Our distributors keep losing orders from builders of coating, solvent and packaging machines, because we have no brushless servo motor for ATEX zone 2. I want a family of four sizes, about 2,500 a year of each. From small to large: 2 / 4 / 8 / 16 N·m lasting, 6.6 / 13.4 / 26.7 / 50 N·m peak, 6,800 / 4,000 / 4,000 / 3,600 rpm, bolted to an aluminium plate in 40 °C air. Belts pull 360 / 720 / 820 / 1,510 N at the middle of the shaft end. Bearings should last 20,000 hours at that pull and top speed.

They replace motors on existing machines, so the faces are fixed by IEC 60072: pilots 60 / 80 / 110 / 130 j6, bolt circles 75 / 100 / 130 / 165 (the smallest should also take 80), screws M5 / M6 / M8 / M10, plain shaft ends 11×23 / 19×40 / 24×50 / 32×58 k6. Stay under 80 / 100 / 130 / 170 mm wide, 190 / 215 / 225 / 240 mm behind the mounting face with the connectors pointing back, and 2.3 / 4.2 / 8 / 15 kg. The largest gets hoisted in. Gas group IIC, T3, dust IIIC, IP65, −20 to 40 °C. The drive sits in a safe cabinet: 400 V three-phase, with resolver and PTC inputs. Customers already own M23 cables, which must be able to leave to the rear or to a side. Dealers must be able to change the feedback without touching the winding.

The set of four should cost at most €1,100 to make, so no tooling that this volume can't pay back. We turn, mill, grind, press, mould, wind, pot, balance and paint in house. Outside we have foundries of every kind, forges, extruders, sheet metal, gear, spring, rubber, magnet and circuit board suppliers.

The designer's answer:

**What the four sizes must survive**

I call the sizes A to D. Two load cases rule: belt pull at top speed for 20,000 hours, and peak torque on a hot motor. T3 allows no surface above 200 °C, so the winding trips at 150 °C. The belt pull acts half a shaft end ahead of the mounting face, which makes a long lever to the front bearing.

**Three choices that set the layout**

| Choice | Taken | Alternative | Why it loses |
|---|---|---|---|
| Protection | Sealed, non-sparking shell, winding and its soldered joints potted | Flameproof shell | Zone 2 doesn't ask for it. On D, 10 bar inside would push the ends apart with 1 MPa × π·134²/4 = 14 kN, and every joint would need a long flame path. |
| Rotor | Ten flat magnets standing like spokes | Magnets on the surface | On C a pole has 2 × 14 = 28 mm of magnet, but only 20.3 mm of rim. For the same magnet flux, before leakage, the stack grows from 55 to 76 mm. That adds about 1.4 kg to 6.9 kg and breaks the 8 kg limit. |
| Shell | Extruded body between cast ends | Cast body | D's body is 149 mm long. One degree of draft leaves 2.6 mm a side to bore away, and the long screw holes must be drilled. |

The cost aim also favours the extrusion and flat block magnets. C and D share one cover. All four share the resolver, its shield, the receptacles and the rating plate.

**Torque, voltage and bearings**

Each motor has twelve wound teeth and ten poles, and drives its shaft directly. The air-gap shear is torque / (2 × rotor volume). The back-EMF between lines is √3 × torque × speed / (3 × current), at 2.4, 2.8, 5.6 and 10 A.

| | A | B | C | D |
|---|---|---|---|---|
| Rotor, diameter × stack, mm | 39 × 41 | 50 × 54 | 64.6 × 55 | 82.4 × 61 |
| Lasting shear, kPa | 20 | 19 | 22 | 25 |
| Back-EMF at top speed, V | 343 | 345 | 345 | 348 |
| Front bearing | 6302 | 6304 | 6305 | 6307 |
| Its rating, kN | 11.9 | 16.8 | 23.4 | 35.1 |
| Its load from the belt, N | 461 | 970 | 1,165 | 2,095 |
| L10 life, h | 42,000 | 21,600 | 33,800 | 21,800 |

About 50 V remains for the drop in the winding. D settles the bearing series: a 6207 has the same 35 mm bore, but at 27 kN it lasts under 10,000 hours. D also has 10 mm of spare length ahead of its stack, which puts its bearings 133 mm apart. At 123 mm, a belt that pulls downward together with the rotor's weight would leave only 19,800 hours.

The front bearing is fixed between a shoulder and a screwed plate. The rear one slides against a wave spring in a 3 mm gap, because aluminium and steel grow apart by about 0.1 mm over the span. A has the most highly stressed shaft end: 360 N × 11.5 mm on 11 mm diameter gives 32 MPa in bending, and 6.6 N·m gives 25 MPa in torsion. Bending is worst at the undercut behind B's front bearing: 25.4 N·m on 19.5 mm gives 35 MPa. Trebled for the notch that is 105 MPa, and C45 endures some 250.

**Heat, and a stator that can't turn**

A's wire carries 2.4 A / 0.159 mm² = 15 A/mm², and its copper makes about 47 W cold. That heat needs a solid path, so the stack is shrunk into the body and the winding is potted to it.

The body outgrows the stack when hot. On A the fit is 0.12 mm, at least 0.09 mm within its tolerances. At 140 °C the metals have parted by 11×10⁻⁶ × 64 × 120 = 0.084 mm, which leaves too little grip to count on. Two set screws in a keyway, with resin round their tips, can hold alone: at worst, on C, 26.7 N·m / 53 mm = 504 N shears two M4 cores at only 33 MPa.

A runs at 5 × 6,800 / 60 = 567 Hz and gets 0.35 mm sheet. The others stay at or below 333 Hz and use cheaper 0.5 mm sheet.

**Faces, mounting screws and sealing**

The mounting screws go in from behind, so the body has relieved corners, cut deeper just behind the flange. A's flange has slots that reach both 75 and 80 mm circles.

Four tie screws enter from the rear housing and end in blind threads in the flange. None of them breaks the mounting face. They run outside the O-rings.

Three O-rings seal the spigots, a gasket lies under each receptacle, and a lip seal runs on a hardened collar. The collar spares us hardening the shaft.

**Pieces and processes**

| Piece | Material | Process, and what it asks |
|---|---|---|
| Front flange, rear housing, cover | aluminium A356 | gravity die cast, turned, drilled; drafted walls, 1 mm stock on machined faces |
| Body | aluminium 6063-T6 | extruded with its screw holes, bored, corners milled |
| Shaft | steel C45 | turned, ground; undercuts at ground shoulders |
| Collar | bearing steel 100Cr6 | turned, hardened, ground |
| Clamp plate | spring steel | laser cut, flat |
| Stator and rotor laminations | M270-35A (A), M400-50A (B–D) | stamped; pegs join the sheets into packs |
| Coil former | PPS-GF40 | moulded; one shape for both ends |
| Connection board | FR4 | etched; notches pass the thermistors |
| Balance plate | stainless steel 304 | laser cut, bored, dished |
| Tie screw | steel 23MnB4 | headed, thread rolled, hardened |
| Resolver shield | PA6-GF30 | moulded |
| Rating plate | aluminium 5052-H32 | stamped |

At 2,500 a year a gravity die is the modest tool. The sheets, over 100 in each stator and each rotor, call for a stamping die.

Bearings, seals, magnets, wire, papers, resolver, thermistors, receptacles and D's two lifting eyes are bought.

**Leads**

The power receptacle feeds three leads to a keyed plug on the connection board. On A to C the plug is snapped into the rear housing and mates as the housing goes on. On D, where the receptacle stands on the body, it is plugged by hand. The feedback receptacle, on the cover, takes six resolver leads and the thermistor pair. Grommets grip the leads, so turning an elbow doesn't pull on their joints. Earth goes to a lug inside, and a second screw sits on the cover.

**Building and opening it**

1. Fit the front bearing and clamp plate to the flange.
2. Build the rotor, press the flange assembly and collar on, then the rear bearing and the seal. No press force passes through the balls.
3. Wind the stator, solder its board, shrink it into the body at 160 °C, key it and pot it.
4. Lower the body over the rotor on a guide, because the magnets pull sideways.
5. Add the rear housing and tie screws, then the resolver, its shield and the cover.

For service, four screws free the cover. A spare loop of lead lets it wait beside the motor while a dealer changes the resolver, which is held by three cleats and a nut.

**Against the brief**

- **Lasting torque:** to be tested at low speed, where the winding should reach 95 to 110 °C. Missed at top speed: I expect only 85 to 90% of it there. The stacks must grow, with fewer turns of thicker wire; how far has to be worked out from the heat at top speed, within the 19 to 23 mm and 0.3 to 1.7 kg still free; on D, 10 of the 23 mm already lie ahead of the stack. Whether that is enough is open, as weight runs out first: at 1.4 kg per 21 mm, C's 1.1 kg buys some 16 mm. It also costs magnet and copper. The model below doesn't have these stacks yet, and they must be in it before tools are ordered. A steel bracket or a hot gearbox needs further derating.
- **Peak torque:** to be tested. I estimate 7.2, 14.6, 27.1 and 50.5 N·m at four times the lasting current; C and D have almost no margin, which the longer stacks must widen. Near top speed 400 V can't drive that current; up to what speed the peak is needed must be asked.
- **Speed on 400 V:** to be tested; the back-EMF leaves 52 V or more, and the winding's resistive and inductive drop has to be worked out.
- **Bearing life:** met on A and C, with over 32,000 hours. To be tested on B: belt and rotor weight leave 21,000, but an off-centre rotor adds magnetic pull. To be tested on D for the same reason: 1,510 N × (1 + 51.5 / 133) plus 25 N, enough for a longer rotor too, makes 2,120 N and leaves 21,000 hours. A belt more than 3 mm further out than mid-shaft takes D below 20,000. The magnetic pull must be calculated before release: B's front bearing may carry 996 N in all and D's 2,155 N, or it must grow. The life of the grease is to be tested.
- **IEC faces:** met, with the brief's pilots to j6, shaft ends to k6 and bolt circles, both on A included. A's upper mounting screws need a ball-end key, because the receptacle pads stand behind them.
- **Width:** met, at 71, 89, 118 and 155 mm against 80, 100, 130 and 170. The receptacles rise some 36 to 45 mm above the flange.
- **Length with connectors:** met, at 171, 195, 203 and 227 mm against 190, 215, 225 and 240, before the stacks grow.
- **Mass:** 2.0, 3.7, 6.9 and 13.3 kg by estimate, which is within 2.3, 4.2, 8 and 15 kg with the present stacks; to be worked out again with the longer ones.
- **Hoisting D:** met, with two M8 eyes; DIN 580 allows each some 95 kg at 45°, for 13.3 kg.
- **IIC, T3, IIIC, IP65, −20 to 40 °C:** to be tested. The M23 plugs need a lock against unscrewing under voltage, which isn't in the model yet.
- **Drive inputs and M23 cables:** inputs met by a 7 V resolver and PTCs, and both elbows reach the rear and at least one side. The cables' pin layout must be asked. With both pointing back on A, the cable axes lie only 28 mm apart, so the room for two plugs is to be tested; if they touch, the pads must move apart.
- **Feedback service:** met, though the dealer must set the new resolver's electrical zero. The potted winding itself can't be repaired.
- **2,500 a year of each:** the processes suit it, but our hours for 10,000 motors a year aren't worked out yet.
- **€1,100 a set:** not costed, nor is the payback of dies and moulds; both are due before tools are ordered. The shared pieces, extrusions, gravity dies and block magnets serve it.

design.py (build123d, millimetres) builds the pieces and their assembly, and ends with product, the parts list, where each made piece names the folder of its shop programs. Its other words: bodies: what moves as one, the first standing still; joins: how the copies of a body hold; joints: a tree, each at 0 in the pose drawn; cables: drawn only; order: each copy with the way it comes from, and how far; show: about six seconds of the product at work; stands: false if it is held, hung or bolted down; mounted: what a wall, door or bench holds; carries: the load of its use; yearly: how many are made in a year; spec: the ratings, loads, sizes and flows of such a product; drives: what moves each axis; tools: tool points with their payload; tolerances: datums, sizes and fits that matter, by piece. Part 1 of 3:

FILE: design.py
"""Four brushless servo motors for ATEX zone 2, frames A to D: ten poles, twelve tooth coils, resolver, no brake.

A motor is drawn with its axis along z, z = 0 at the mounting face, the shaft toward -z and y up.
"""

import math
from functools import cache

from build123d import *


SIZES = dict(  # frames A, B, C, D
    name=("A", "B", "C", "D"),
    stands_at=((0, 0), (2, 99), (1, 218), (-1, 372)),
    # Mounting face and shaft end, to IEC 60072
    square=(71, 89, 118, 154),
    crown=(0, 0, 4, 4),  # degrees by which each side falls away from its middle
    corner_r=(5, 6.5, 7.5, 8.5),
    flange=(8, 10, 11, 12),
    pilot_d=(60, 80, 110, 130),
    pilot_limits=((-0.007, 0.012), (-0.007, 0.012), (-0.009, 0.013), (-0.011, 0.014)),  # j6
    pilot_h=(2.5, 3, 3.5, 3.5),
    bolt_circle=(75, 100, 130, 165),
    bolt_slot=(2.5, 0, 0, 0),  # frame A also fits a circle of 80
    bolt_hole=(5.5, 7, 9, 12),
    tip_d=(11, 19, 24, 32),
    tip_limits=((0.001, 0.012), (0.002, 0.015), (0.002, 0.015), (0.002, 0.018)),  # k6
    tip=(23, 40, 50, 58),
    tip_thread=(4, 6, 8, 12),
    tip_thread_depth=(10, 16, 19, 28),  # DIN 332-D
    # Pockets inside the pilot
    rim_d=(None, 73.5, 100, 119),
    boss_z=(-2.5, 1.5, 1.5, 1.5),  # B to D: behind the shaft's shoulder, clear of a hub
    boss_d=(None, 46, 58, 62),
    boss_foot_d=(None, 48, 60, 100),
    pocket_floor=(None, 6, 7, 12),
    rib=(None, 4, 4.5, 6),
    # Body, rear housing and cover
    diagonal=(35, 44.5, 57.5, 74),  # from the axis to the floor of a corner relief
    cove_flat=(3.6, 8, 10, 8),
    cove_r=(5, 9, 4, 6),
    edge_r=(1.5, 2.5, 2, 3),
    relief=(2.5, 2.5, 3, 5),  # deeper behind the flange, for the mounting bolts
    relief_end=(26, 32, 38, 47),
    body_end=(80, 104, 112, 161),
    rear=(34, 34, 34, 9),
    cover_of=("A", "B", "C", "C"),
    cover_length=(32, 36, 35, 35),
    cover_d=(62, 80, 105, 105),
    cover_screw=(3, 4, 4, 4),
    cover_screw_length=(12, 14, 14, 14),
    cover_screw_at=((-19.5, 31), (-23.5, 39), (-31, 51.5), (-31, 51.5)),
    power_at=((-14, 41, 94.5), (-18, 50.5, 118.5), (-22, 65, 126.5), (-26, 74, 143)),
    stop_corner=(1, 2, 2, 1),  # which screw of the power receptacle has a pin on its head
    feedback_at=((13, 34.5), (10, 42.5), (6, 56), (6, 56)),
    swing=(((-290, 5), (-35, 180)),) * 3 + (((-300, 10), (-75, 100)),),  # of the power and the feedback elbow, up to a neighbour or their own stop
    tie=(3, 4, 5, 6),
    tie_length=(105, 130, 135, 160),
    tie_grip=(5, 6.5, 7.5, 8),  # thread engaged in the flange
    tie_at=((-31.5, 16.5), (-40, 21), (-52, 27.5), (-66, 36)),
    # Bearings and seal
    seal_d=(28, 35, 40, 55),
    seal_z=(2, 4, 5, 4),
    seal_width=(4, 5, 7, 7),
    collar_d=(18, 25, 30, 40),
    collar_fit=(0.02, 0.025, 0.035, 0.04),  # tight on the journal
    collar_z=(1, 0, 0, 3),  # on B and C the collar is the shoulder for a hub
    front_bearing=("6302", "6304", "6305", "6307"),  # 20,000 hours or more at the radial load and top speed
    rear_bearing=("6001", "6202", "6204", "6205"),
    wave=((0.3, 3, 5.2, 65), (0.4, 3.6, 5.4, 100), (0.5, 4, 7, 130), (0.6, 4, 7.6, 180)),  # strip, width, free height, newtons
    web_z=(None, None, 10.5, 15.5),  # inner face of the flange's wall; in A and B the hub fills the spigot
    clamp_plate=(2, 2, 2.5, 3),
    clamp_screw=(3, 3, 4, 5),
    clamp_screw_length=(8, 8, 10, 12),
    # Stator
    sheet=(0.35, 0.5, 0.5, 0.5),
    steel=("M270-35A", "M400-50A", "M400-50A", "M400-50A"),
    sheets=(117, 108, 110, 122),  # in the stator and in the rotor
    interlock=((1.5, 0.2), (1.5, 0.3), (2, 0.3), (2.5, 0.3)),  # half-sheared pegs that join the sheets to a pack: across, high
    stator_d=(64, 80, 106, 134),
    stator_bore=(40, 51, 66, 84),
    stack_end=(73.2, 96.5, 102, 124),  # D's lies 10 further back, for a longer bearing span
    tooth=(5.4, 7, 9.2, 12),
    shoe=(1.5, 1.7, 2, 2.5),
    slot_floor=(28, 35.2, 46.6, 59),
    slot_mouth=(3.2, 4, 5, 6),
    needle=(1.8, 2, 2.2, 2.6),  # room between two coils for the winding needle
    shrink_fit=(0.12, 0.14, 0.18, 0.22),  # at the least of its tolerance it still grips at about 140 C
    key_screw=((3, 5), (4, 6), (4, 6), (6, 10)),
    former_base=(1.2, 1.5, 1.8, 2),
    former_r=(0.6, 0.8, 1.2, 1.5),
    former_h=(7.4, 8.4, 10.9, 12.9),
    turns=(54, 55, 42, 33),  # they fill about half of a coil's section
    wire=(0.45, 0.56, 0.9, 1.32),
    pin_d=(0.6, 0.8, 1, 1.4),
    lead_d=(1.5, 1.5, 2, 2.6),
    header=((5, 1, 16), (5, 1, 16), (7.5, 1.8, 41), (7.5, 1.8, 41)),  # pitch, pin, amperes
    track=(1.6, 3, 5, 8),
    stub=(1.6, 2, 2.6, 3.3),  # the tracks at the pins
    track_r=(24.4, 31, 40.7, 51.5),
    plug_r=(24, 31.2, 40.7, 44),
    # Rotor
    air_gap=(0.5, 0.5, 0.7, 0.8),
    shoulder_d=(21, 27, 32, 44),
    core_bore=(16, 21, 27, 36),
    core_key=((3, 1), (3, 1), (4, 1.5), (4, 1.5)),  # a tab in the bore of each sheet: wide, high
    plate_fit=(0.04, 0.04, 0.04, 0.06),  # the stainless balance plates stay tight on a hot shaft
    neck_d=(15, 20, 26, 32),
    core_hub=(1.2, 2, 3, 4),
    bridge=(0.6, 0.8, 1, 1),
    magnet_lip=(0.9, 1, 1.1, 1.1),
    lip_reach=(1.1, 1.15, 1.25, 1.2),  # over a magnet; the mouth between two lips is sized for low cogging
    magnet_depth=(8.8, 11, 14, 17),
    magnet=(5, 6, 7.5, 9),
    magnet_length=(40.5, 53.5, 54.5, 60.5),
    # Ratings on 400 V, in air of 40 C and bolted to an aluminium plate; peak torque takes four times the lasting current
    torque=(2, 4, 8, 16),
    peak=(6.6, 13.4, 26.7, 50),
    rpm=(6800, 4000, 4000, 3600),
    amps=(2.4, 2.8, 5.6, 10),
    radial_load=(360, 720, 820, 1510),
    grams=(2000, 3700, 6900, 13300),
)

BEARINGS = {
    **{"6001": (12, 28, 8), "6202": (15, 35, 11), "6204": (20, 47, 14), "6205": (25, 52, 15)},
    **{"6302": (15, 42, 13), "6304": (20, 52, 15), "6305": (25, 62, 17), "6307": (35, 80, 21)},
}
RING_GRAMS = {  # inner ring; outer ring with the balls
    **{"6001": (6.5, 15.5), "6202": (12, 33), "6204": (30, 76), "6205": (37, 91)},
    **{"6302": (22, 60), "6304": (40, 105), "6305": (65, 165), "6307": (130, 325)},
}
PITCH = {2.5: 0.45, 3: 0.5, 4: 0.7, 5: 0.8, 6: 1, 8: 1.25, 12: 1.75}
TAP_DRILL = {2.5: 2.05, 3: 2.5, 4: 3.3, 5: 4.2, 6: 5, 8: 6.8, 12: 10.2}
CLEARANCE = {2.5: 2.8, 3: 3.4, 4: 4.5, 5: 5.5, 6: 6.6}
CAP_HEAD = {2.5: 4.5, 3: 5.5, 4: 7, 5: 8.5, 6: 10}
HEX_KEY = {2.5: 2, 3: 2.5, 4: 3, 5: 4, 6: 5}
SOCKET, TIE_THREAD = 0.55, 4  # in diameters

# Castings and fits
STOCK = 1  # left on cast faces that are machined
SIDE_DRAFT, RIM_DRAFT, BOSS_DRAFT, BORE_DRAFT, ROOM_DRAFT = 1, 2, 4, 3, 1.8  # degrees; cast sides lean
LEAD_IN, CAST_R = 0.6, 1.5
EDGE_BREAK = 0.4  # on turned rims that a hand meets
SPIGOT, SPIGOT_WALL, SPIGOT_PLAY = 5, 2.7, 0.04
CORD, GROOVE_W, GROOVE_DEPTH, GROOVE_Z = 1.5, 2, 1.15, 1.5  # O-rings
PACK_FIT, PLASTIC_FIT, BEARING_FIT, SLIDING_FIT = 0.02, 0.1, 0.01, 0.02  # on the diameter
CORE_FIT, CORE_BAND = 0.05, 0.035  # the rotor pack is tight on its shaft at either limit of its punched bore
LAND, CLAMP_GAP, HUB_WALL = 1, 0.2, 4
CROWN_R, COVE_LEAN, RELIEF_SLOPE, EDGE_BLEND, RIDGE_W, RIDGE_H = 100, 1.2, 30, 1.5, 1.6, 0.4
RIBS, STUD_D, STUD_R, STUD_Z, STUD_HOLE, STUD_DEPTH = 6, 12, 53, -2, 5, 8
COVER_FLANGE, COVER_INSET, COVER_END, COVER_EDGE_R = 7, 0.6, 3, 1.5
REAR_WEB, BOSS_D, WAVE_GAP, WAVES, PRY_W, PRY_H, PRY_LAND = 3.5, 9, 3, 3.5, 8, 2, 3
UNDERCUT_W, UNDERCUT, SHAFT_EDGE, STUB_D, CORE_LEAD, REAR_CENTRE = 1.3, 0.25, 0.5, 14, 2, 3

# Winding and rotor
TEETH, POLES, STATOR_TURN, KEY_ANGLE, KEY_PLAY = 12, 10, 15, -45, 0.2
BALANCE_PLATE, DISH, KEYWAY_PLAY, KEYWAY_ROOM, GLUE = 3, 0.4, 0.04, 0.2, 0.05
LINER, CUFF, FORMER_DRAFT, FORMER_PEG, PEG_FIT, STACK_SHOULDER = 0.25, 2.5, 0.6, 3, 0.06, 1
BOARD, TAIL_ANGLE, PIN_GRIP, PIN_FIT, PIN_TIP, PIN_PLAY, POT_NOSE, POT_COVER, POT_PLAY = 1.6, 7.5, 3, 0.01, 0.8, 0.2, 0.5, 2.5, 0.02
HEADER_ANGLE, HEADER_H, HEADER_WALL, PLUG_NOSE, PLUG_H, PLUG_FOOT = 75, 16.5, 0.7, 7, 9, 1.5
SNAP_D, SNAP_ROOM, SNAP_WALL, SNAP_PITCH = 3.5, 5.5, 4, 7
SNAP_BARB, SNAP_WIDTH, SNAP_SLIT, FOOT, FOOT_PITCH = 0.3, 1.6, 2, (2, 1.2), 6
BEAD_ANGLES, BEAD_L, BEAD_DEPTH = (210, 270, 330), 8, 12  # in slots of U, V and W
SENSOR_ANGLE, SENSOR_SOCKET_D, SENSOR_SOCKET_H, SENSOR_PLUG_D, SENSOR_HOLE, SENSOR_HEAD = 315, 6, 26.5, 4.4, 5, 5

# Size 15 resolver
RESOLVER_D, RESOLVER_L, RESOLVER_BORE, RESOLVER_ROTOR_D = 36.8, 16, 9.52, 20.2
RESOLVER_FLANGE_D, RESOLVER_FLANGE, RESOLVER_PILOT, RESOLVER_SEAT = 41, 2, 2.5, 3
CLEAT_R, CLEAT_D, CLEAT_H, CLEAT_TURN, CLEAT_SCREW = 23.5, 8, 3.5, 30, (3, 8)
NUT, NUT_H, THREAD_END = 8, 6.8, 7
SHIELD_GRIP, SHIELD_WALL, SHIELD_H, SHIELD_TOP_D, SHIELD_SLOT, SHIELD_PLAY = 6, 1.8, 15.5, 21, 11, 0.4
JACK_R, JACK_Z, JACK, JACK_NOSE, LOOP_R = 22.8, 9.5, (4.4, 9, 4), (3, 7, 3), 21.6  # the resolver's socket, and the spare loop of its leads
SHIELD_END = SPIGOT - RESOLVER_PILOT + RESOLVER_L - SHIELD_GRIP + SHIELD_H

# M23 right-angle receptacles
PAD, BASE, BASE_H, BASE_PITCH, BASE_SCREW, GASKET, LEAD_HOLE = 28, 25.7, 2.5, 19.8, (2.5, 8), 0.5, 15
NECK_D, NECK_H, SWIVEL_D, SWIVEL_H = 22.5, 9, 18.6, 4
ELBOW_D, ELBOW_CAP_D, ELBOW_Z, ELBOW_FLAT, ELBOW_BORE = 23.4, 25.6, 26.3, 12.1, 16
MOUTH_D, MOUTH_X, INSERT_D, INSERT_X, INSERT_L, PIN_L = 23, 39, 18, 22, 8, 7.5
FEEDBACK_Z, PAD_WALL, STOP_D, STOP_H, INDEX = 17.5, 9, 2, 10.5, (1.4, 4.5, 0.4)
GROMMET_L, GROMMET_R, GROMMET_FIT, SENSOR_LEAD, RESOLVER_LEAD = 6, 3.4, 0.8, 1.2, 2.2
EARTH_SCREW, LUG, LOCK_WASHER, LUG_REACH, EARTH_ANGLE = (4, 6), 0.8, 0.5, 11, -45
PLATE = (36, 16, 0.5)  # rating plate

# Frame D: DIN 580 M8 lifting eyes and a DIN 908 M12 x 1.5 plug, as (x, z)
EYES_AT, EYE_SEAT, EYE_THREAD, EYE_SHANK, EYE_WASHER = ((-37.5, 78), (37.5, 136)), 74, 8, 13, 1.5
EYE_D, EYE_BORE, EYE_COLLAR, SPOT_FACE = 36, 20, 20, 21
FILLER_AT, FILLER_THREAD, FILLER_PITCH, FILLER_SHANK, FILLER_HEAD = (-33, 36), 12, 1.5, 12, (17, 3)
FILLER_RING = 1.5
FILLER_SEAT = EYE_SEAT - FILLER_RING

UP = (Align.CENTER, Align.CENTER, Align.MIN)
DOWN = (Align.CENTER, Align.CENTER, Align.MAX)
BEYOND = 120  # a radius outside every frame


def lean(depth, angle):
    return depth * math.tan(math.radians(angle))


def polar(r, angle):
    return r * math.cos(math.radians(angle)), r * math.sin(math.radians(angle))


def pinwheel(x, y):
    return [(x, y), (-y, x), (-x, -y), (y, -x)]


class Frame:
    """The sizes of one frame, and those that follow from them."""

    def __init__(self, k):
        self.__dict__.update({name: row[k] for name, row in SIZES.items()})
        self.half = self.square / 2
        self.pilot_mid = self.pilot_d + sum(self.pilot_limits) / 2
        self.tip_mid = self.tip_d + sum(self.tip_limits) / 2
        self.body = self.body_end - self.flange
        self.rear_end = self.body_end + self.rear
        self.front_seat_d = self.stator_d - 4
        self.body_bore = self.stator_d - 5
        self.cover_seat_d = SIZES["stator_d"][SIZES["name"].index(self.cover_of)] - 4
        self.bolts = [polar(self.bolt_circle / 2, a) for a in (45, 135, 225, 315)]
        self.lifted = self.name == "D"
        x, y = self.tie_at
        self.ties = [(x, y), (x, -y), (-x, -y), (-x, y)] if self.lifted else pinwheel(x, y)
        self.tie_seat = self.flange - self.tie_grip + self.tie_length
        self.tie_void = CLEARANCE[self.tie] + 0.3
        self.tie_pocket_r = CAP_HEAD[self.tie] / 2 + 0.6
        self.cover_screws = pinwheel(*self.cover_screw_at)
        # front bearing
        self.journal_d, self.front_d, self.front_w = BEARINGS[self.front_bearing]
        self.seal_end = self.seal_z + self.seal_width
        self.front_z = self.seal_end + LAND
        self.front_end = self.front_z + self.front_w
        self.hub_end = self.front_end - CLAMP_GAP
        self.clamp_r = self.front_d / 2 + self.clamp_screw + 0.5
        self.clamp_d = 2 * self.clamp_r + 3 * self.clamp_screw
        self.clamp_bore = self.front_d - 6
        self.hub_r = self.clamp_r + self.clamp_screw + 1
        self.clamp_screws = pinwheel(self.clamp_r, 0)
        self.clamp_grip = self.clamp_screw_length - self.clamp_plate - CLAMP_GAP
        # rear bearing, from the rear housing's front face; resolver and shaft end, from the mounting face
        self.rear_journal_d, self.rear_d, self.rear_w = BEARINGS[self.rear_bearing]
        self.deck = self.rear + SPIGOT
        self.wave_floor = self.rear - 4
        self.rear_z = self.wave_floor - WAVE_GAP - self.rear_w
        self.rear_hub_z = self.rear_z - 1
        self.rear_hole_d = min(self.rear_d - 7, 30)
        self.room_r = self.stator_d / 2 - SPIGOT_WALL
        self.earth_x, self.earth_z = 6 - self.room_r, max(self.rear_hub_z + 2, -3)
        self.resolver_z = self.body_end + self.deck - RESOLVER_PILOT
        self.shaft_end = self.resolver_z + RESOLVER_L + THREAD_END
        self.outer_earth = polar(self.cover_d / 2 - 8, EARTH_ANGLE)
        # stator
        self.stack = round(self.sheet * self.sheets, 2)
        self.stack_z = round(self.stack_end - self.stack, 2)
        self.shoe_x = self.stator_bore / 2 + self.shoe
        self.key_z = [round(self.stack_z + self.stack * k / 4) for k in (1, 3)]
        self.step_r, self.step = self.stator_d / 2 - STACK_SHOULDER, self.former_base + 0.3
        self.former_d = 2 * self.step_r - 0.6
        self.yoke_r = (self.slot_floor + self.former_d / 2) / 2
        self.cap = CUFF + self.former_r
        self.coil_span = self.shoe_x + 2 * LINER + GLUE, self.slot_floor - LINER
        self.guard_h = round(self.cap + self.coil_build(self.coil_span[0]) + 0.3, 1)
        self.wall_r = self.slot_floor + self.former_base
        self.pin_r = round((self.stator_bore / 2 + self.shoe_x / math.cos(math.radians(TAIL_ANGLE))) / 2, 2)
        self.board_z = self.stack_end + self.former_h
        self.board_d = 2 * self.slot_floor + 1.2
        self.board_bore = round(2 * polar(self.pin_r, TAIL_ANGLE)[0] - self.stub - 1.2, 1)
        self.bead_r = self.slot_floor - self.needle / 2
        self.pot_end = self.board_z + BOARD + POT_COVER
        self.pot_r = min(self.body_bore / 2 - 0.2, self.wall_r + 0.8)
        self.header_end = self.board_z + BOARD + HEADER_H
        self.plug_z = self.header_end if self.lifted else self.rear_end - REAR_WEB - PLUG_FOOT - PLUG_H  # on the housing it stops short of the header's floor
        self.spigot_bored = self.pot_r > self.room_r - 1
        # rotor
        self.rotor_d = self.stator_bore - 2 * self.air_gap
        self.magnet_top = self.rotor_d / 2 - self.magnet_lip - self.magnet**2 / 4 / self.rotor_d
        self.pole_r = round(self.rotor_d / 2 - 0.45 * self.magnet_depth, 1)
        self.plate_z = self.stack_z - BALANCE_PLATE + DISH
        self.plate_bore = self.core_bore + CORE_FIT - self.plate_fit
        self.dish_r = self.pole_r + self.interlock[0] / 2 + 0.5
        self.keyway_floor = self.core_bore / 2 - self.core_key[1] - KEYWAY_ROOM

    def half_slot(self, x):
        """Half a tooth pitch, x from the axis."""
        return lean(x, 180 / TEETH)

    def coil_build(self, x):
        """How thick a coil is, x from the axis."""
        return self.half_slot(x) - self.needle / 2 - self.tooth / 2 - LINER


A, B, C, D = (Frame(k) for k in range(4))
FRAMES = [A, B, C, D]


# ---------------------------------------------------------------- sketches and holes


def blends(corners):
    """For each corner (x, y) or (x, y, radius): where its arc starts and ends, and its radius, which is negative where the outline turns right."""
    points, out = [Vector(c[:2]) for c in corners], []
    for k, corner in enumerate(corners):
        a, b = (points[k] - points[k - 1]).normalized(), (points[(k + 1) % len(points)] - points[k]).normalized()
        turn, r = math.atan2(a.cross(b).Z, a.dot(b)), corner[2] if len(corner) > 2 else 0
        reach = r * abs(math.tan(turn / 2))
        out.append((points[k] - a * reach, points[k] + b * reach, math.copysign(r, turn)))
    return out


def outline(corners, plane=Plane.XY):
    """A face through corners (x, y) or (x, y, radius)."""
    arcs = blends(corners)
    with BuildSketch(plane) as sketch:
        with BuildLine():
            for k, (start, end, r) in enumerate(arcs):
                Line(arcs[k - 1][1], start)
                if r:
                    RadiusArc(start, end, -r)
        make_face()
    return sketch.sketch


def inset(corners, depth):
    """A counter-clockwise outline, moved inward by depth."""
    points, out = [Vector(c[:2]) for c in corners], []
    for k, (_, _, r) in enumerate(blends(corners)):
        a, b = (Vector(0, 0, 1).cross(v).normalized() for v in (points[k] - points[k - 1], points[(k + 1) % len(points)] - points[k]))
        p = points[k] + (a + b) * (depth / (1 + a.dot(b)))
        out.append((p.X, p.Y, abs(r - depth) if r else 0))
    return out


def drafted(corners, z0, z1, angle):
    """The two ends of a wall that leans inward on its way from z0 to z1."""
    return [outline(corners, Plane.XY.offset(z0)), outline(inset(corners, lean(abs(z1 - z0), angle)), Plane.XY.offset(z1))]


def half_section(corners):
    """Corners (r, z) of what is revolved about z."""
    return outline(corners, Plane.XZ)


def all_round(quarter):
    return [(*pinwheel(x, y)[k], r) for k in range(4) for x, y, r in quarter]


def side(f, y):
    """How far a side lies from the axis, y from its middle."""
    return f.half + CROWN_R * (1 / math.cos(math.radians(f.crown)) - 1) - lean(y, f.crown)


def crown(f):
    return [(side(f, 0), 0, CROWN_R)] if f.crown else []


def cove(f):
    """The corners of one corner relief, from the side round to the top."""
    far, near = ((f.diagonal + way * f.cove_flat / 2) / math.sqrt(2) for way in (1, -1))
    edge = near - COVE_LEAN
    return [(side(f, edge), edge, f.edge_r), (far, near, f.cove_r), (near, far, f.cove_r), (edge, side(f, edge), f.edge_r)]


def body_corners(f):
    return all_round(crown(f) + cove(f))


def ridges(f):
    """A fine rib along the middle of each flank of the largest body."""
    x = [f.half - 0.1, f.half + RIDGE_H]
    return [[(way * x[0], -way * RIDGE_W / 2), (way * x[1], -way * RIDGE_W / 6), (way * x[1], way * RIDGE_W / 6), (way * x[0], way * RIDGE_W / 2)] for way in (1, -1) if f.lifted]


def flange_corners(f, blend=0):
    corner = side(f, 0) / (1 + lean(1, f.crown))
    return all_round(crown(f) + [(corner, corner, f.corner_r + blend)])


def relief_corners(f):
    """One corner relief, cut deeper and run out into the air."""
    (x0, y0, _), (x1, y1, r) = cove(f)[:2]
    out = f.half + 12
    y0 = y1 + (y0 - y1) * (out - x1) / (x0 - x1)
    return inset([(out, out), (y0, out), (y1, x1, r), (x1, y1, r), (out, y0)], -f.relief)


def spigot_corners(d, root, way):
    """A spigot with its O-ring groove, from its root to its end."""
    r, floor = (d - SPIGOT_PLAY) / 2, d / 2 - GROOVE_DEPTH
    steps = [(r, 0), (r, GROOVE_Z), (floor, GROOVE_Z), (floor, GROOVE_Z + GROOVE_W), (r, GROOVE_Z + GROOVE_W), (r, SPIGOT - LEAD_IN), (r - LEAD_IN, SPIGOT)]
    return [(x, root + way * z) for x, z in steps]


def turned_face(part, z):
    return part.faces().filter_by(Plane.XY).filter_by_position(Axis.Z, z - 0.01, z + 0.01).sort_by(SortBy.AREA)[-1]


def cast_boss(r, root, end, draft):
    """A round boss with its draft and the fillet at its root."""
    foot, sunk = r + lean(abs(end - root), draft), root - math.copysign(0.5, end - root)
    return half_section([(0, sunk), (foot + CAST_R, sunk), (foot + CAST_R, root), (foot, root, CAST_R), (r, end), (0, end)])


def thread_depths(d, grip, pitch=None):
    """How deep tap and drill go for a screw that enters by grip."""
    run_out = 1.5 * (pitch or PITCH[d])
    return round(grip + run_out + 0.04, 1), round(grip + 2 * run_out + 0.14, 1)


@cache
def tapped(d, grip, point=True):
    """A blind tapped hole, from z = 0 downward."""
    tap, drill = thread_depths(d, grip)
    r = TAP_DRILL[d] / 2
    with BuildPart() as hole:
        revolve(half_section([(0, 0), (d / 2, 0), (d / 2, -tap), (r, -tap), (r, -drill), (0, -drill - point * lean(r, 31))]), Axis.Z)
    return hole.part


def facing(origin, normal):
    """A place on a face; on a top face its x runs to the rear."""
    return Plane(origin, x_dir=(0, 0, 1) if normal[1] else (1, 0, 0), z_dir=normal).location


def pad_corners(x, y, foot, blend=0):
    """A receptacle's pad as cast, seen along the axis."""
    wide, top = PAD / 2 + 0.4 - blend, y + STOCK + lean(PAD + 4, SIDE_DRAFT)
    return [(x + wide, foot), (x + wide, top, 1.5), (x - wide, top, 1.5), (x - wide, foot)]


def base_screws(x, y, z):
    return [(x + dx, y, z + dz) for dx, dz in pinwheel(BASE_PITCH / 2, BASE_PITCH / 2)]


BASE_GRIP = BASE_SCREW[1] - BASE_H - GASKET
EARTH_GRIP = EARTH_SCREW[1] - LUG - LOCK_WASHER
CLEAT_GRIP = CLEAT_SCREW[1] - CLEAT_H
CLEATS = [polar(CLEAT_R, CLEAT_TURN + 120 * k) for k in range(3)]


@cache
def lead_core(x, y, z, depth):
    """The cored hole under a receptacle."""
    with BuildPart() as core:
        with Locations(facing((x, y - depth, z), (0, 1, 0))):
            Cone(LEAD_HOLE / 2 - lean(depth, ROOM_DRAFT), LEAD_HOLE / 2 + lean(4, ROOM_DRAFT), depth + 4, align=UP)
    return core.part


# ---------------------------------------------------------------- front flange


@cache
def flange_pockets(f):
    """Between the rim of the pilot and the seal's boss, parted by ribs."""
    rim, above = f.rim_d / 2, -f.pilot_h - STOCK
    with BuildPart() as pockets:
        floor = rim - lean(f.pocket_floor - above, BOSS_DRAFT * 2)
        revolve(half_section([(0, above), (rim, above), (floor, f.pocket_floor), (f.boss_foot_d / 2, f.pocket_floor), (f.boss_d / 2, f.boss_z), (0, f.boss_z)]), Axis.Z)
        with BuildSketch(Plane.XY.offset(f.boss_z)):
            with PolarLocations((f.boss_d / 2 + rim) / 2, RIBS):
                Rectangle(rim - f.boss_d / 2 + 3, f.rib)
        extrude(amount=f.pocket_floor - f.boss_z + 0.5, taper=-BOSS_DRAFT, mode=Mode.SUBTRACT)
        if f.lifted:
            with BuildSketch(Plane.XY.offset(STUD_Z)):
                with PolarLocations(STUD_R + STUD_D / 2, RIBS):
                    SlotCenterToCenter(STUD_D, STUD_D)
            extrude(amount=f.pocket_floor - STUD_Z + 0.5, taper=-BOSS_DRAFT, mode=Mode.SUBTRACT)
        fillet(pockets.edges().filter_by_position(Axis.Z, f.pocket_floor - 0.01, BEYOND), CAST_R)
    return pockets.part


@cache
def flange_casting(f):
    front, back, hub_end, parting = -f.pilot_h - STOCK, f.flange + STOCK, f.hub_end + STOCK, f.flange - EDGE_BLEND
    spigot_end, room = back + SPIGOT, f.front_seat_d / 2 - SPIGOT_WALL - LEAD_IN
    land, seat, neck = f.seal_d / 2 - LAND - STOCK, f.front_d / 2 - STOCK, f.front_z + STOCK
    with BuildPart() as casting:
        blended = drafted(flange_corners(f, 2 * (back - parting)), parting, back, RIM_DRAFT)[1]
        loft([blended, *drafted(flange_corners(f), parting, -STOCK, RIM_DRAFT)], ruled=True)
        revolve(cast_boss(f.pilot_d / 2 + STOCK, -STOCK, front, BOSS_DRAFT), Axis.Z)
        revolve(cast_boss(f.front_seat_d / 2 + STOCK, back, spigot_end, BOSS_DRAFT), Axis.Z)
        if f.web_z:  # room behind the wall, bearing hub and the bosses of the clamp screws
            floor = room - lean(spigot_end - f.web_z, BOSS_DRAFT * 2)
            revolve(half_section([(0, f.web_z), (floor, f.web_z, CAST_R), (room, spigot_end), (0, spigot_end)]), Axis.Z, mode=Mode.SUBTRACT)
            revolve(cast_boss(f.front_d / 2 + HUB_WALL, f.web_z, hub_end, RIM_DRAFT), Axis.Z)
            with Locations([(x, y, f.web_z - 1) for x, y in f.clamp_screws]):
                Cone(f.clamp_screw + 0.8 + lean(hub_end - f.web_z, RIM_DRAFT), f.clamp_screw + 0.8, hub_end - f.web_z + 1, align=UP)
        else:  # a plain hub, turned outside
            with Locations((0, 0, spigot_end)):
                Cone(f.front_seat_d / 2 + STOCK, f.hub_r + STOCK, hub_end - spigot_end, align=UP)
        if f.rim_d:
            add(flange_pockets(f), mode=Mode.SUBTRACT)
        bore = [(0, front), (land + lean(neck - front, BORE_DRAFT), front), (land, neck), (seat - lean(f.front_w, BORE_DRAFT), neck, CAST_R), (seat, hub_end), (0, hub_end)]
        revolve(half_section(bore), Axis.Z, mode=Mode.SUBTRACT)
    return casting.part


def flange_hub(f):
    """Turned from the back: the outside of the bearing's hub, from its end to the spigot."""
    r = f.front_seat_d / 2 - SPIGOT_WALL - 1.5 if f.web_z else f.hub_r
    return [(r - 0.3, f.hub_end), (r, f.hub_end - 0.3), (r, f.flange + SPIGOT)]


def flange_front(f):
    """Turned from the front: the pilot's face, the pilot and the mounting face."""
    r = f.pilot_mid / 2
    return [(r - LEAD_IN, -f.pilot_h), (r, LEAD_IN - f.pilot_h), (r, 0)]


def flange_seal_bore(f):
    r = f.seal_d / 2
    return [(r + LEAD_IN + 1, f.boss_z - 1), (r, f.boss_z + LEAD_IN), (r, f.seal_end), (r - LAND, f.seal_end)]


def flange_bearing_bore(f):
    r, land = f.front_d / 2, f.seal_d / 2 - LAND
    return [(r + LEAD_IN, f.hub_end), (r, f.hub_end - LEAD_IN), (r, f.front_z), (land, f.front_z), (land, f.seal_end - 1)]


def stud_holes():
    return [polar(STUD_R, a) for a in (0, 120, 180, 240)]


@cache
def make_front_flange(f):
    front, back = -f.pilot_h - 2, f.hub_end + 2
    with BuildPart() as flange:
        add(flange_casting(f))
        revolve(half_section([(0, front), (0, -f.pilot_h), *flange_front(f), (BEYOND, 0), (BEYOND, front)]), Axis.Z, mode=Mode.SUBTRACT)
        revolve(half_section([(0, f.boss_z - 1), *flange_seal_bore(f), (0, f.seal_end)]), Axis.Z, mode=Mode.SUBTRACT)
        revolve(half_section([(BEYOND, f.flange), *spigot_corners(f.front_seat_d, f.flange, 1), *flange_hub(f)[::-1], *flange_bearing_bore(f), (0, f.seal_end - 1), (0, back), (BEYOND, back)]), Axis.Z, mode=Mode.SUBTRACT)
        with BuildSketch(Plane.XY.offset(f.flange)):
            with PolarLocations((f.bolt_circle + f.bolt_slot) / 2, 4, 45):
                if f.bolt_slot:
                    SlotCenterToCenter(f.bolt_slot, f.bolt_hole)
                else:
                    Circle(f.bolt_hole / 2)
        extrude(amount=-f.flange, mode=Mode.SUBTRACT)
        for z, mouth in ((0, LEAD_IN), (f.flange, EDGE_BREAK)):
            chamfer([e for w in turned_face(flange, z).inner_wires() if w.bounding_box().size.X < f.bolt_hole * 2 for e in w.edges()], mouth)
            chamfer(turned_face(flange, z).outer_wire().edges(), EDGE_BREAK)
        with Locations([(x, y, f.flange) for x, y in f.ties]):
            add(tapped(f.tie, f.tie_grip, point=False), mode=Mode.SUBTRACT)
        with Locations([(x, y, f.hub_end) for x, y in f.clamp_screws]):
            add(tapped(f.clamp_screw, f.clamp_grip), mode=Mode.SUBTRACT)
        if f.lifted:
            with Locations([(x, y, STUD_Z) for x, y in stud_holes()]):
                Cylinder(STUD_HOLE / 2, STUD_DEPTH, align=UP, mode=Mode.SUBTRACT)
    return flange.part


# ---------------------------------------------------------------- body, from its front face


def body_front_seat(f):
    r = f.front_seat_d / 2
    return [(r + LEAD_IN, 0), (r, LEAD_IN), (r, SPIGOT + 1)]


def body_stator_seat(f):
    """The stack stops on a shoulder; the step beyond it takes the rim of the front coil former."""
    r, shoulder = f.stator_d / 2, f.stack_z - f.flange
    return [(r + LEAD_IN, f.body), (r, f.body - LEAD_IN), (r, shoulder), (f.step_r, shoulder), (f.step_r, shoulder - f.step)]


def key_place(f, z):
    """On the floor of the far, lower corner relief."""
    return facing((*polar(f.diagonal, KEY_ANGLE), z), (*polar(1, KEY_ANGLE), 0))


@cache
def make_body(f):
    relief_z, run_out = f.relief_end - f.flange, (f.relief + 1) / lean(1, RELIEF_SLOPE)
    with BuildPart() as body:
        with BuildSketch():
            add([outline(corners) for corners in [body_corners(f), *ridges(f)]])
            Circle(f.body_bore / 2, mode=Mode.SUBTRACT)
            with Locations(f.ties):
                Circle(f.tie_void / 2, mode=Mode.SUBTRACT)
        extrude(amount=f.body)
        for seat in (body_front_seat(f), body_stator_seat(f)):
            revolve(half_section([(0, seat[0][1]), *seat, (0, seat[-1][1])]), Axis.Z, mode=Mode.SUBTRACT)
        for k in range(4):
            relief = all_round(relief_corners(f))[5 * k : 5 * k + 5]
            loft([outline(relief), *drafted(relief, relief_z, relief_z + run_out, RELIEF_SLOPE)], ruled=True, mode=Mode.SUBTRACT)
        with Locations([key_place(f, z - f.flange) for z in f.key_z]):
            Cylinder(f.key_screw[0] / 2, 2 * f.key_screw[1], mode=Mode.SUBTRACT)
        if f.lifted:
            x, y, z = f.power_at
            with BuildSketch(facing((x, y, z - f.flange), (0, 1, 0))):
                with Locations((0, -PAD / 2)):
                    RectangleRounded(PAD, 2 * PAD, 3)
            extrude(amount=5, mode=Mode.SUBTRACT)
            with Locations(facing((x, y, z - f.flange), (0, 1, 0))):
                Hole(LEAD_HOLE / 2, PAD)
            with Locations([facing(p, (0, 1, 0)) for p in base_screws(x, y, z - f.flange)]):
                add(tapped(BASE_SCREW[0], BASE_GRIP), mode=Mode.SUBTRACT)
            with Locations([facing((x, EYE_SEAT, z - f.flange), (0, 1, 0)) for x, z in EYES_AT]):
                Cylinder(SPOT_FACE / 2, 6, align=UP, mode=Mode.SUBTRACT)
                add(tapped(EYE_THREAD, EYE_SHANK - EYE_WASHER), mode=Mode.SUBTRACT)
            with Locations(facing((FILLER_AT[0], FILLER_SEAT, FILLER_AT[1] - f.flange), (0, 1, 0))):
                Cylinder(SPOT_FACE / 2, 6, align=UP, mode=Mode.SUBTRACT)
                Hole(FILLER_THREAD / 2, thread_depths(FILLER_THREAD, FILLER_SHANK - FILLER_RING, FILLER_PITCH)[0])
                Hole((FILLER_THREAD - FILLER_PITCH) / 2, PAD)
    return body.part


# ---------------------------------------------------------------- rear housing, from its front face


@cache
def rear_room(f):
    """The room for the board and the leads, round the bearing hub and the screws' bosses."""
    mouth, web, hub, hub_z = -SPIGOT - STOCK, f.rear - REAR_WEB, f.rear_d / 2 + HUB_WALL, f.rear_hub_z - STOCK
    with BuildPart() as room:
        revolve(half_section([(0, mouth), (f.room_r, mouth), (f.room_r - lean(web - mouth, ROOM_DRAFT), web), (0, web)]), Axis.Z)
        revolve(half_section([(0, hub_z), (hub, hub_z), (hub + lean(web - hub_z, BORE_DRAFT), web), (0, web)]), Axis.Z, mode=Mode.SUBTRACT)
        with BuildSketch(Plane.XY.offset(f.earth_z)):
            for x, y in [(f.earth_x, 0)] + f.cover_screws * f.lifted:
                r = math.hypot(x, y)
                with PolarLocations(r, 1, math.degrees(math.atan2(y, x))):
                    Rectangle(BEYOND, BOSS_D, align=(Align.MIN, Align.CENTER))
                    if r - hub < BOSS_D:
                        Rectangle(r - hub + 1.5, BOSS_D, align=(Align.MAX, Align.CENTER))
                    else:
                        Circle(BOSS_D / 2)
        extrude(amount=web - f.earth_z + 1, taper=-RIM_DRAFT, mode=Mode.SUBTRACT)
        fillet(room.faces().sort_by(Axis.Z)[-1].edges(), CAST_R)
    return room.part


def power_core(f):
    x, y, z = f.power_at
    with BuildPart() as core:
        add(lead_core(x, y, z - f.body_end, y - math.sqrt((f.room_r - 3) ** 2 - (LEAD_HOLE / 2 - x) ** 2)))
        Cylinder(f.room_r - 4, f.rear, align=UP, mode=Mode.SUBTRACT)
    return core.part


@cache
def rear_casting(f):
    front, back, deck, web = -STOCK, f.rear + STOCK, f.deck + STOCK, f.rear - REAR_WEB
    spigot, cover_spigot, hub, hub_z = f.stator_d / 2 + STOCK, f.cover_seat_d / 2 + STOCK, f.rear_d / 2 + HUB_WALL, f.rear_hub_z - STOCK
    seat, hole, pilot = f.rear_d / 2 - STOCK, f.rear_hole_d / 2, RESOLVER_D / 2 - STOCK
    seat_z, head = f.tie_seat - f.body_end, f.tie_pocket_r
    with BuildPart() as casting:
        loft([drafted(body_corners(f), EDGE_BLEND, front, SIDE_DRAFT)[1], *drafted(body_corners(f), EDGE_BLEND, back, SIDE_DRAFT)], ruled=True)
        if not f.lifted:  # the pad, with its upright edges broken
            x, y, z = f.power_at
            end = z - f.body_end + PAD / 2
            stations = ((front, EDGE_BLEND + STOCK), (EDGE_BLEND, 0), (end - EDGE_BLEND, 0), (end, EDGE_BLEND))
            loft([drafted(pad_corners(x, y, f.diagonal / 2, blend), EDGE_BLEND, at, SIDE_DRAFT)[1] for at, blend in stations], ruled=True)
        revolve(cast_boss(spigot, front, front - SPIGOT, BOSS_DRAFT), Axis.Z)
        revolve(cast_boss(cover_spigot, back, deck, BOSS_DRAFT), Axis.Z)
        # Seats of the tie screws: notches in the lobes, or pockets where the lobes are large
        with BuildSketch(Plane.XY.offset(seat_z)):
            for x, y in f.ties:
                if f.lifted:
                    with Locations((x, y)):
                        Circle(head)
                else:
                    with Locations((x + math.copysign(8, x), y + math.copysign(8, y))):
                        RectangleRounded(2 * (head + 8), 2 * (head + 8), head)
        extrude(amount=deck - seat_z, taper=-BOSS_DRAFT, mode=Mode.SUBTRACT)
        # Room, hub, earth boss and bores
        revolve(half_section([(0, hub_z), (hub, hub_z), (hub + lean(web - hub_z, BORE_DRAFT), web), (0, web)]), Axis.Z)
        add(rear_room(f), mode=Mode.SUBTRACT)
        if not f.lifted:
            add(power_core(f), mode=Mode.SUBTRACT)
        inner, outer = CLEAT_R + CLEAT_D / 2 + 0.5, f.cover_seat_d / 2 - SPIGOT_WALL - LEAD_IN
        if outer > inner:
            slant = lean(SPIGOT, BOSS_DRAFT * 2)
            revolve(half_section([(inner, deck), (inner + slant, back, CAST_R), (outer - slant, back, CAST_R), (outer, deck)]), Axis.Z, mode=Mode.SUBTRACT)
        floor, shelf = f.wave_floor - STOCK, f.deck - RESOLVER_SEAT + STOCK
        bore = [(0, hub_z), (seat, hub_z), (seat - lean(floor - hub_z, BORE_DRAFT), floor, CAST_R), (hole, floor), (hole + lean(shelf - floor, BOSS_DRAFT * 2), shelf), (pilot - lean(RESOLVER_SEAT, BOSS_DRAFT * 2), shelf), (pilot, deck), (0, deck)]
        revolve(half_section(bore), Axis.Z, mode=Mode.SUBTRACT)
    return casting.part


def rear_bearing_bore(f):
    r = (f.rear_d + SLIDING_FIT) / 2
    return [(r + LEAD_IN, f.rear_hub_z), (r, f.rear_hub_z + LEAD_IN), (r, f.wave_floor)]


def spigot_bore(f):
    """Room for the stator's potting, where it reaches into the spigot."""
    r = f.body_bore / 2
    return [(r + LEAD_IN / 2, -SPIGOT), (r, LEAD_IN / 2 - SPIGOT), (r, f.pot_end + 0.5 - f.body_end)]


def snap_holes(f):
    """For the phase plug, which the rear housing pushes on its header; on D it is pushed on by hand."""
    return [tuple(Vector(f.track_r, way * SNAP_PITCH / 2).rotate(Axis.Z, HEADER_ANGLE))[:2] for way in (1, -1) if not f.lifted]


def resolver_seat(f):
    r = (RESOLVER_D + SLIDING_FIT) / 2
    return [(r + LEAD_IN / 2, f.deck), (r, f.deck - LEAD_IN / 2), (r, f.deck - RESOLVER_SEAT)]


@cache
def make_rear_housing(f):
    front, back, hub = -SPIGOT - 2, f.deck + 2, f.rear_d / 2 + HUB_WALL + 0.3
    with BuildPart() as housing:
        add(rear_casting(f))
        revolve(half_section([(BEYOND, 0), *spigot_corners(f.stator_d, 0, -1), (f.room_r - 1, -SPIGOT), (f.room_r - 1, front), (BEYOND, front)]), Axis.Z, mode=Mode.SUBTRACT)
        revolve(half_section([(0, f.rear_hub_z - 1), (hub, f.rear_hub_z - 1), (hub, f.rear_hub_z), *rear_bearing_bore(f), (0, f.wave_floor)]), Axis.Z, mode=Mode.SUBTRACT)
        revolve(half_section([(BEYOND, f.rear), *spigot_corners(f.cover_seat_d, f.rear, 1), *resolver_seat(f), (0, f.deck - RESOLVER_SEAT), (0, back), (BEYOND, back)]), Axis.Z, mode=Mode.SUBTRACT)
        if f.lifted:  # its back lies bare round the smaller cover
            face = turned_face(housing, f.rear)
            pockets = [w for w in face.inner_wires() if w.bounding_box().size.X < f.cover_seat_d / 2]
            chamfer([e for w in [face.outer_wire(), *pockets] for e in w.edges()], EDGE_BREAK)
        with Locations(f.ties):
            Cylinder(CLEARANCE[f.tie] / 2, f.rear, align=UP, mode=Mode.SUBTRACT)
        with Locations([(x, y, f.rear) for x, y in f.cover_screws]):
            add(tapped(f.cover_screw, f.cover_screw_length - COVER_FLANGE), mode=Mode.SUBTRACT)
        with Locations([(x, y, f.deck) for x, y in CLEATS]):
            add(tapped(CLEAT_SCREW[0], CLEAT_GRIP), mode=Mode.SUBTRACT)
        if f.spigot_bored:
            revolve(half_section([(0, -SPIGOT), *spigot_bore(f), (0, spigot_bore(f)[-1][1])]), Axis.Z, mode=Mode.SUBTRACT)
        with Locations((*polar(f.plug_r, SENSOR_ANGLE), f.deck)):
            Hole(SENSOR_HOLE / 2, SPIGOT + REAR_WEB + 1)
        with Locations(facing((f.earth_x, 0, f.earth_z), (0, 0, -1))):
            add(tapped(EARTH_SCREW[0], EARTH_GRIP), mode=Mode.SUBTRACT)
        if not f.lifted:
            x, y, z = f.power_at
            with Locations(facing((x, y, z - f.body_end), (0, 1, 0))):
                Box(2 * PAD, 2 * PAD, 5, align=UP, mode=Mode.SUBTRACT)
            with Locations([facing(p, (0, 1, 0)) for p in base_screws(x, y, z - f.body_end)]):
                add(tapped(BASE_SCREW[0], BASE_GRIP), mode=Mode.SUBTRACT)
            with Locations([(x, y, f.deck) for x, y in snap_holes(f)]):
                CounterBoreHole(SNAP_D / 2, SNAP_ROOM / 2, SPIGOT + REAR_WEB - SNAP_WALL, SPIGOT + REAR_WEB + 1)
    return housing.part


# ---------------------------------------------------------------- cover, from its front face


@cache
def cover_room(f):
    """The room for the resolver, with a thicker wall under the receptacle, a boss for the earth screw and, in the longer covers, a ring that keeps the shield on."""
    (x, y), mouth, end = f.feedback_at, f.cover_seat_d / 2 - STOCK, f.cover_length - COVER_END
    with BuildPart() as room:
        revolve(half_section([(0, -STOCK), (mouth, -STOCK), (mouth - lean(end + STOCK, ROOM_DRAFT), end), (0, end)]), Axis.Z)
        with BuildSketch(Plane.XY.offset(SPIGOT + 0.8)):
            with Locations((x, y - PAD_WALL + 0.3)):
                Rectangle(PAD - 3, PAD, align=(Align.CENTER, Align.MIN))
        extrude(amount=end, taper=-ROOM_DRAFT, mode=Mode.SUBTRACT)
        with BuildSketch(Plane.XY.offset(end - 7)):
            with PolarLocations(f.cover_d / 2 - 5, 1, EARTH_ANGLE):
                SlotOverall(14, 8)
        extrude(amount=8, taper=-BOSS_DRAFT, mode=Mode.SUBTRACT)
        if end - SHIELD_END > COVER_END:
            with BuildSketch(Plane.XY.offset(SHIELD_END + SHIELD_PLAY)):
                Circle(SHIELD_TOP_D / 2)
                Circle(SHIELD_TOP_D / 2 - COVER_END, mode=Mode.SUBTRACT)
            extrude(amount=f.cover_length - SHIELD_END, taper=-BOSS_DRAFT, mode=Mode.SUBTRACT)
        wall, bottom = room.faces().filter_by(GeomType.CONE).sort_by(SortBy.AREA)[-1], room.faces().group_by(Axis.Z)[-1]
        fillet([e for e in room.edges() if e in wall.edges() + bottom.edges() and e.bounding_box().min.Z > 0], CAST_R)
    return room.part


def feedback_core(f):
    x, y = f.feedback_at
    return lead_core(x, y, FEEDBACK_Z, y - math.sqrt((f.cover_seat_d / 2 - 3) ** 2 - (LEAD_HOLE / 2 + x) ** 2) + PAD_WALL / 2)


@cache
def cover_casting(f):
    (x, y), r = f.feedback_at, f.cover_d / 2
    with BuildPart() as casting:
        loft(drafted(inset(body_corners(f), COVER_INSET), -STOCK, COVER_FLANGE, RIM_DRAFT), ruled=True)
        revolve(cast_boss(r, COVER_FLANGE, f.cover_length, SIDE_DRAFT), Axis.Z)
        fillet(casting.faces().sort_by(Axis.Z)[-1].edges(), COVER_EDGE_R)
        loft(drafted(pad_corners(x, y, f.cover_d / 8), -STOCK, FEEDBACK_Z + PAD / 2, SIDE_DRAFT), ruled=True)
        add(cover_room(f), mode=Mode.SUBTRACT)
        add(feedback_core(f), mode=Mode.SUBTRACT)
    return casting.part


def cover_seat(f):
    r = f.cover_seat_d / 2
    return [(r + LEAD_IN, 0), (r, LEAD_IN), (r, SPIGOT + 0.4)]


def pry_notches(f):
    """The round ends of two notches for a lever: on frame D this cover lies flat on its plate."""
    return [(way * (f.cover_seat_d / 2 + PRY_LAND + PRY_W / 2), 0) for way in (1, -1) if f.name == D.cover_of]


@cache
def make_cover(f):
    x, y = f.feedback_at
    with BuildPart() as cover:
        add(cover_casting(f))
        revolve(half_section([(0, -2), (BEYOND, -2), (BEYOND, 0), *cover_seat(f), (0, cover_seat(f)[-1][1])]), Axis.Z, mode=Mode.SUBTRACT)
        with Locations((x - PAD / 2 - 1, y, 0)):
            Box(BEYOND, 5, f.cover_length, align=Align.MIN, mode=Mode.SUBTRACT)
        with Locations([(x, y, COVER_FLANGE) for x, y in f.cover_screws]):
            Cylinder(CLEARANCE[f.cover_screw] / 2, COVER_FLANGE, align=DOWN, mode=Mode.SUBTRACT)
        with Locations([facing(p, (0, 1, 0)) for p in base_screws(x, y, FEEDBACK_Z)]):
            add(tapped(BASE_SCREW[0], BASE_GRIP), mode=Mode.SUBTRACT)
        with Locations((*f.outer_earth, f.cover_length)):
            add(tapped(EARTH_SCREW[0], EARTH_GRIP), mode=Mode.SUBTRACT)
        for x, y in pry_notches(f):
            with BuildSketch():
                SlotCenterPoint((x + math.copysign(PRY_W, x), y), (x, y), PRY_W)
            extrude(amount=PRY_H, mode=Mode.SUBTRACT)
    return cover.part


# ---------------------------------------------------------------- shaft and rotor


def shaft_seats(f):
    """The ground diameters, front to rear: diameter, free end, shoulder."""
    rear_z = f.body_end + f.rear_z
    return {
        "shaft end": (f.tip_mid, -f.tip, 0),
        "front journal": (f.journal_d + BEARING_FIT, 0, f.front_end),
        "rotor seat": (f.core_bore + CORE_FIT, f.stack_end + BALANCE_PLATE + 1, f.plate_z),
        "rear journal": (f.rear_journal_d + BEARING_FIT, rear_z + f.rear_w + 1, rear_z),
        "resolver seat": (RESOLVER_BORE - SLIDING_FIT, f.resolver_z + RESOLVER_L - 2, f.resolver_z),
    }

def shaft_front(f, stock=0):
    """From the shaft end to the rotor's shoulder; stock is left for grinding."""
    (tip, z0, z1), (journal, _, z2) = list(shaft_seats(f).values())[:2]
    tip, journal, edge = tip / 2, journal / 2, f.tip_d / 20
    step = [(tip + stock, z1), (journal - SHAFT_EDGE, z1)] if journal - tip > 2 * SHAFT_EDGE else [(tip + stock, z1 + stock)]
    corners = [(tip - edge, z0), (tip + stock, z0 + edge + stock), *step, (journal + stock, z1 + SHAFT_EDGE + stock), (journal + stock, z2)]
    return corners + [(f.shoulder_d / 2, z2), (f.shoulder_d / 2, f.plate_z)]


def shaft_rear(f, stock=0):
    """From the nut's thread to the rotor's shoulder."""
    (core, z4, z5), (journal, z2, z3), (seat, z0, z1) = list(shaft_seats(f).values())[2:]
    core, journal, seat, neck, edge = core / 2, journal / 2, seat / 2, f.neck_d / 2, LEAD_IN / 2
    stub = [(STUB_D / 2, z1), (STUB_D / 2, z2)] if journal > STUB_D / 2 + 1 else [(journal - SHAFT_EDGE, z1)]
    corners = [(NUT / 2 - LEAD_IN, f.shaft_end), (NUT / 2, f.shaft_end - LEAD_IN), (NUT / 2, z0), (seat - edge, z0), (seat + stock, z0 - edge - stock), (seat + stock, z1), *stub]
    corners += [(journal - SHAFT_EDGE, z2), (journal + stock, z2 - SHAFT_EDGE - stock), (journal + stock, z3), (neck, z3), (neck, z4 + CORE_LEAD)]
    return corners + [(core + stock, z4 - CORE_LEAD * stock / (core - neck)), (core + stock, z5), (f.shoulder_d / 2, z5)]


def shaft_grooves(f):
    """Undercuts at the ground shoulders, and the thread's relief: root diameter and front edge."""
    grooves = [(d - 2 * UNDERCUT, z - UNDERCUT_W * (z > end)) for d, end, z in list(shaft_seats(f).values())[1:]]
    relief = shaft_seats(f)["resolver seat"][1]
    return grooves + [(NUT - 1.8, relief), (NUT - 1.8, relief + 0.6)]


def centre_hole(f):
    """The countersink of the thread in the shaft end: its diameter and depth."""
    mouth = 1.3 * f.tip_thread
    return mouth, mouth / 2 / lean(1, 30)


def keyway_ends(f):
    """The keyway of the rotor pack is open to the rear: the middles of its two round ends."""
    seats = shaft_seats(f)
    return f.stack_z, seats["rear journal"][2] + 1 if f.keyway_floor < f.neck_d / 2 else seats["rotor seat"][1] + CORE_LEAD


@cache
def make_shaft(f):
    mouth, depth = centre_hole(f)
    with BuildPart() as shaft:
        revolve(half_section([(0, -f.tip), *shaft_front(f), *shaft_rear(f)[-2::-1], (0, f.shaft_end)]), Axis.Z)
        for d, z in shaft_grooves(f):
            revolve(half_section([(d / 2, z), (d / 2 + 2, z), (d / 2 + 2, z + UNDERCUT_W), (d / 2, z + UNDERCUT_W)]), Axis.Z, mode=Mode.SUBTRACT)
        start, end = keyway_ends(f)
        with BuildSketch(facing((0, f.keyway_floor, (start + end) / 2), (0, 1, 0))):
            SlotCenterToCenter(end - start, f.core_key[0])
        extrude(amount=f.core_key[0], mode=Mode.SUBTRACT)
        with Locations(facing((0, 0, -f.tip), (0, 0, -1))):
            add(tapped(f.tip_thread, f.tip_thread_depth), mode=Mode.SUBTRACT)
            Cone(0, mouth / 2, depth, align=DOWN, mode=Mode.SUBTRACT)
        with Locations((0, 0, f.shaft_end)):
            Cone(0, REAR_CENTRE / 2, REAR_CENTRE / 2 / lean(1, 30), align=DOWN, mode=Mode.SUBTRACT)
    return shaft.part


def collar_sizes(f):
    """Bore, outside diameter and length."""
    return f.journal_d + BEARING_FIT - f.collar_fit, f.collar_d, f.front_z - f.collar_z


@cache
def make_collar(f):
    bore, d, length = collar_sizes(f)
    with BuildPart() as collar:
        Cylinder(d / 2, length, align=UP)
        Hole(bore / 2)
        rims = collar.edges().filter_by(GeomType.CIRCLE)
        chamfer([rims.group_by(Axis.Z)[0].sort_by(SortBy.RADIUS)[-1], rims.group_by(Axis.Z)[-1].sort_by(SortBy.RADIUS)[0]], LEAD_IN)
    return collar.part


def magnet_slot(f):
    """One slot of the rotor, along x: flux barrier, magnet pocket and the mouth between the lips."""
    hub, foot, top = f.core_bore / 2 + f.core_hub, f.magnet_top - f.magnet_depth, f.magnet_top + GLUE
    wide, mouth = f.magnet / 2 + GLUE, f.magnet / 2 - f.lip_reach
    barrier = [(x, lean(x, 180 / POLES) - f.bridge / 2 / math.cos(math.pi / POLES) - 0.02) for x in (hub, foot)]
    half = [*barrier, (foot, wide), (top, wide), (top, mouth), (f.rotor_d / 2 + 0.5, mouth)]
    return [(x, -y) for x, y in half] + half[::-1]


def core_outline(f):
    """The bore of a rotor sheet, with the tab that runs in the shaft's keyway."""
    with BuildSketch() as sketch:
        Circle(f.core_bore / 2)
        with Locations((0, f.keyway_floor + KEYWAY_ROOM)):
            Rectangle(f.core_key[0] - KEYWAY_PLAY, f.core_key[0], align=(Align.CENTER, Align.MIN), mode=Mode.SUBTRACT)
    return sketch.sketch


def rotor_interlocks(f):
    return [polar(f.pole_r, 360 / POLES * (k + 0.5)) for k in range(0, POLES, 2)]


def interlocked(f, blank, spots):
    """A sheet with a pit below and a peg above at each spot; the die presses its pegs into the pits of the next."""
    d, h = f.interlock
    with BuildPart() as sheet:
        extrude(blank, f.sheet)
        with Locations(spots):
            Cylinder(d / 2, h, align=UP, mode=Mode.SUBTRACT)
        with Locations([(x, y, f.sheet) for x, y in spots]):
            Cylinder((d + PACK_FIT) / 2, h, align=UP)
    return sheet.part


@cache
def make_rotor_lamination(f):
    with BuildSketch() as blank:
        Circle(f.rotor_d / 2)
        add(core_outline(f), mode=Mode.SUBTRACT)
        with PolarLocations(0, POLES):
            Polygon(*magnet_slot(f), align=None, mode=Mode.SUBTRACT)
    return interlocked(f, blank.sketch, rotor_interlocks(f))


def plate_bore(f):
    """From the dished side, which clears the pegs of the last sheet."""
    r = f.plate_bore / 2
    return [(f.dish_r + DISH, 0), (f.dish_r, DISH), (r + LEAD_IN, DISH), (r, DISH + LEAD_IN), (r, BALANCE_PLATE)]


@cache
def make_balance_plate(f):
    with BuildPart() as plate:
        Cylinder(f.rotor_d / 2 - 0.5, BALANCE_PLATE, align=UP)
        revolve(half_section([(0, 0), *plate_bore(f), (0, BALANCE_PLATE)]), Axis.Z, mode=Mode.SUBTRACT)
    return plate.part


@cache
def make_magnet(f):
    """Magnetised through its thickness; neighbours face each other with like poles."""
    with BuildPart() as magnet:
        Box(f.magnet_depth, f.magnet, f.magnet_length, align=(Align.MAX, Align.CENTER, Align.MIN))
    return magnet.part


@cache
def make_clamp_plate(f):
    with BuildPart() as plate:
        Cylinder(f.clamp_d / 2, f.clamp_plate, align=UP)
        Hole(f.clamp_bore / 2)
        with Locations(f.clamp_screws):
            Hole(CLEARANCE[f.clamp_screw] / 2)
    return plate.part


# ---------------------------------------------------------------- stator


def stator_slot(f):
    """One slot, between two teeth, with its middle on x."""
    mouth = [(f.stator_bore / 2 - 1, -f.slot_mouth / 2), ((f.shoe_x - f.slot_mouth / 2 * math.sin(math.pi / TEETH)) / math.cos(math.pi / TEETH), -f.slot_mouth / 2)]
    flank = [Vector(x, f.tooth / 2).rotate(Axis.Z, -180 / TEETH) for x in (f.shoe_x, f.slot_floor)]
    half = mouth + [(p.X, p.Y) for p in flank]
    return half + [(f.slot_floor / math.cos(math.pi / TEETH), 0)] + [(x, -y) for x, y in half[::-1]]


def stator_interlocks(f):
    return [polar(f.yoke_r, 30 + 60 * k) for k in range(6)]


def former_pegs(f):
    return [polar(f.yoke_r, 120 * k) for k in range(3)]


def stator_keyway(f):
    """The notch for the tips of the key screws."""
    floor, half = f.diagonal - f.key_screw[1], (f.key_screw[0] + KEY_PLAY) / 2
    corners = [(floor, -half), (f.stator_d / 2 + 1, -half), (f.stator_d / 2 + 1, half), (floor, half)]
    return [tuple(Vector(c).rotate(Axis.Z, KEY_ANGLE - STATOR_TURN))[:2] for c in corners]


@cache
def make_stator_lamination(f):
    with BuildSketch() as blank:
        Circle((f.stator_d + f.shrink_fit) / 2)
        Circle(f.stator_bore / 2, mode=Mode.SUBTRACT)
        with PolarLocations(0, TEETH, 180 / TEETH):
            Polygon(*stator_slot(f), align=None, mode=Mode.SUBTRACT)
        Polygon(*stator_keyway(f), align=None, mode=Mode.SUBTRACT)
        with Locations(former_pegs(f)):
            Circle(f.interlock[0] / 2, mode=Mode.SUBTRACT)
    return interlocked(f, blank.sketch, stator_interlocks(f))


def tail_angles():
    return [360 / TEETH * k + way * TAIL_ANGLE for k in range(TEETH) for way in (-1, 1)]


@cache
def former_tooth(f):
    """On one tooth: a cap that the wire bends over, a guard on the shoe and a wall on the yoke."""
    wide, shoe, floor = f.tooth / 2 - GLUE, f.shoe_x - GLUE, f.slot_floor + GLUE
    with BuildPart() as tooth:
        extrude(outline([(-wide, 0), (wide, 0), (wide, f.cap, f.former_r), (-wide, f.cap, f.former_r)], Plane.YZ.offset(shoe - 0.3)), floor - shoe + 0.6, dir=(1, 0, 0))
        with BuildSketch():
            Rectangle(shoe, 2 * f.half_slot(f.shoe_x) - f.slot_mouth - 0.5, align=(Align.MIN, Align.CENTER))
            Circle(f.stator_bore / 2 + GLUE, mode=Mode.SUBTRACT)
        extrude(amount=f.guard_h, taper=FORMER_DRAFT)
        with BuildSketch(Plane.XY.offset(f.former_base)):
            with Locations((floor, 0)):
                Rectangle(2 * f.former_base, 1.2 * f.tooth, align=(Align.MIN, Align.CENTER))
            Circle(f.wall_r, mode=Mode.INTERSECT)
        extrude(amount=f.former_h - f.former_base, taper=FORMER_DRAFT)
    return tooth.part


@cache
def former_hollows(f):
    """Under the caps, for even walls, and over the pegs of the last sheet."""
    (inner, outer), (peg, high) = f.coil_span, f.interlock
    with BuildPart() as hollows:
        with BuildSketch():
            with PolarLocations((inner + outer) / 2, TEETH):
                RectangleRounded(outer - inner - 1, f.tooth - 2 * f.former_base - 0.2, 0.6)
        extrude(amount=f.cap - f.former_base, taper=2 * FORMER_DRAFT)
        with Locations(stator_interlocks(f)):
            Cylinder(peg / 2 + 0.15, high + 0.1, align=UP)
    return hollows.part
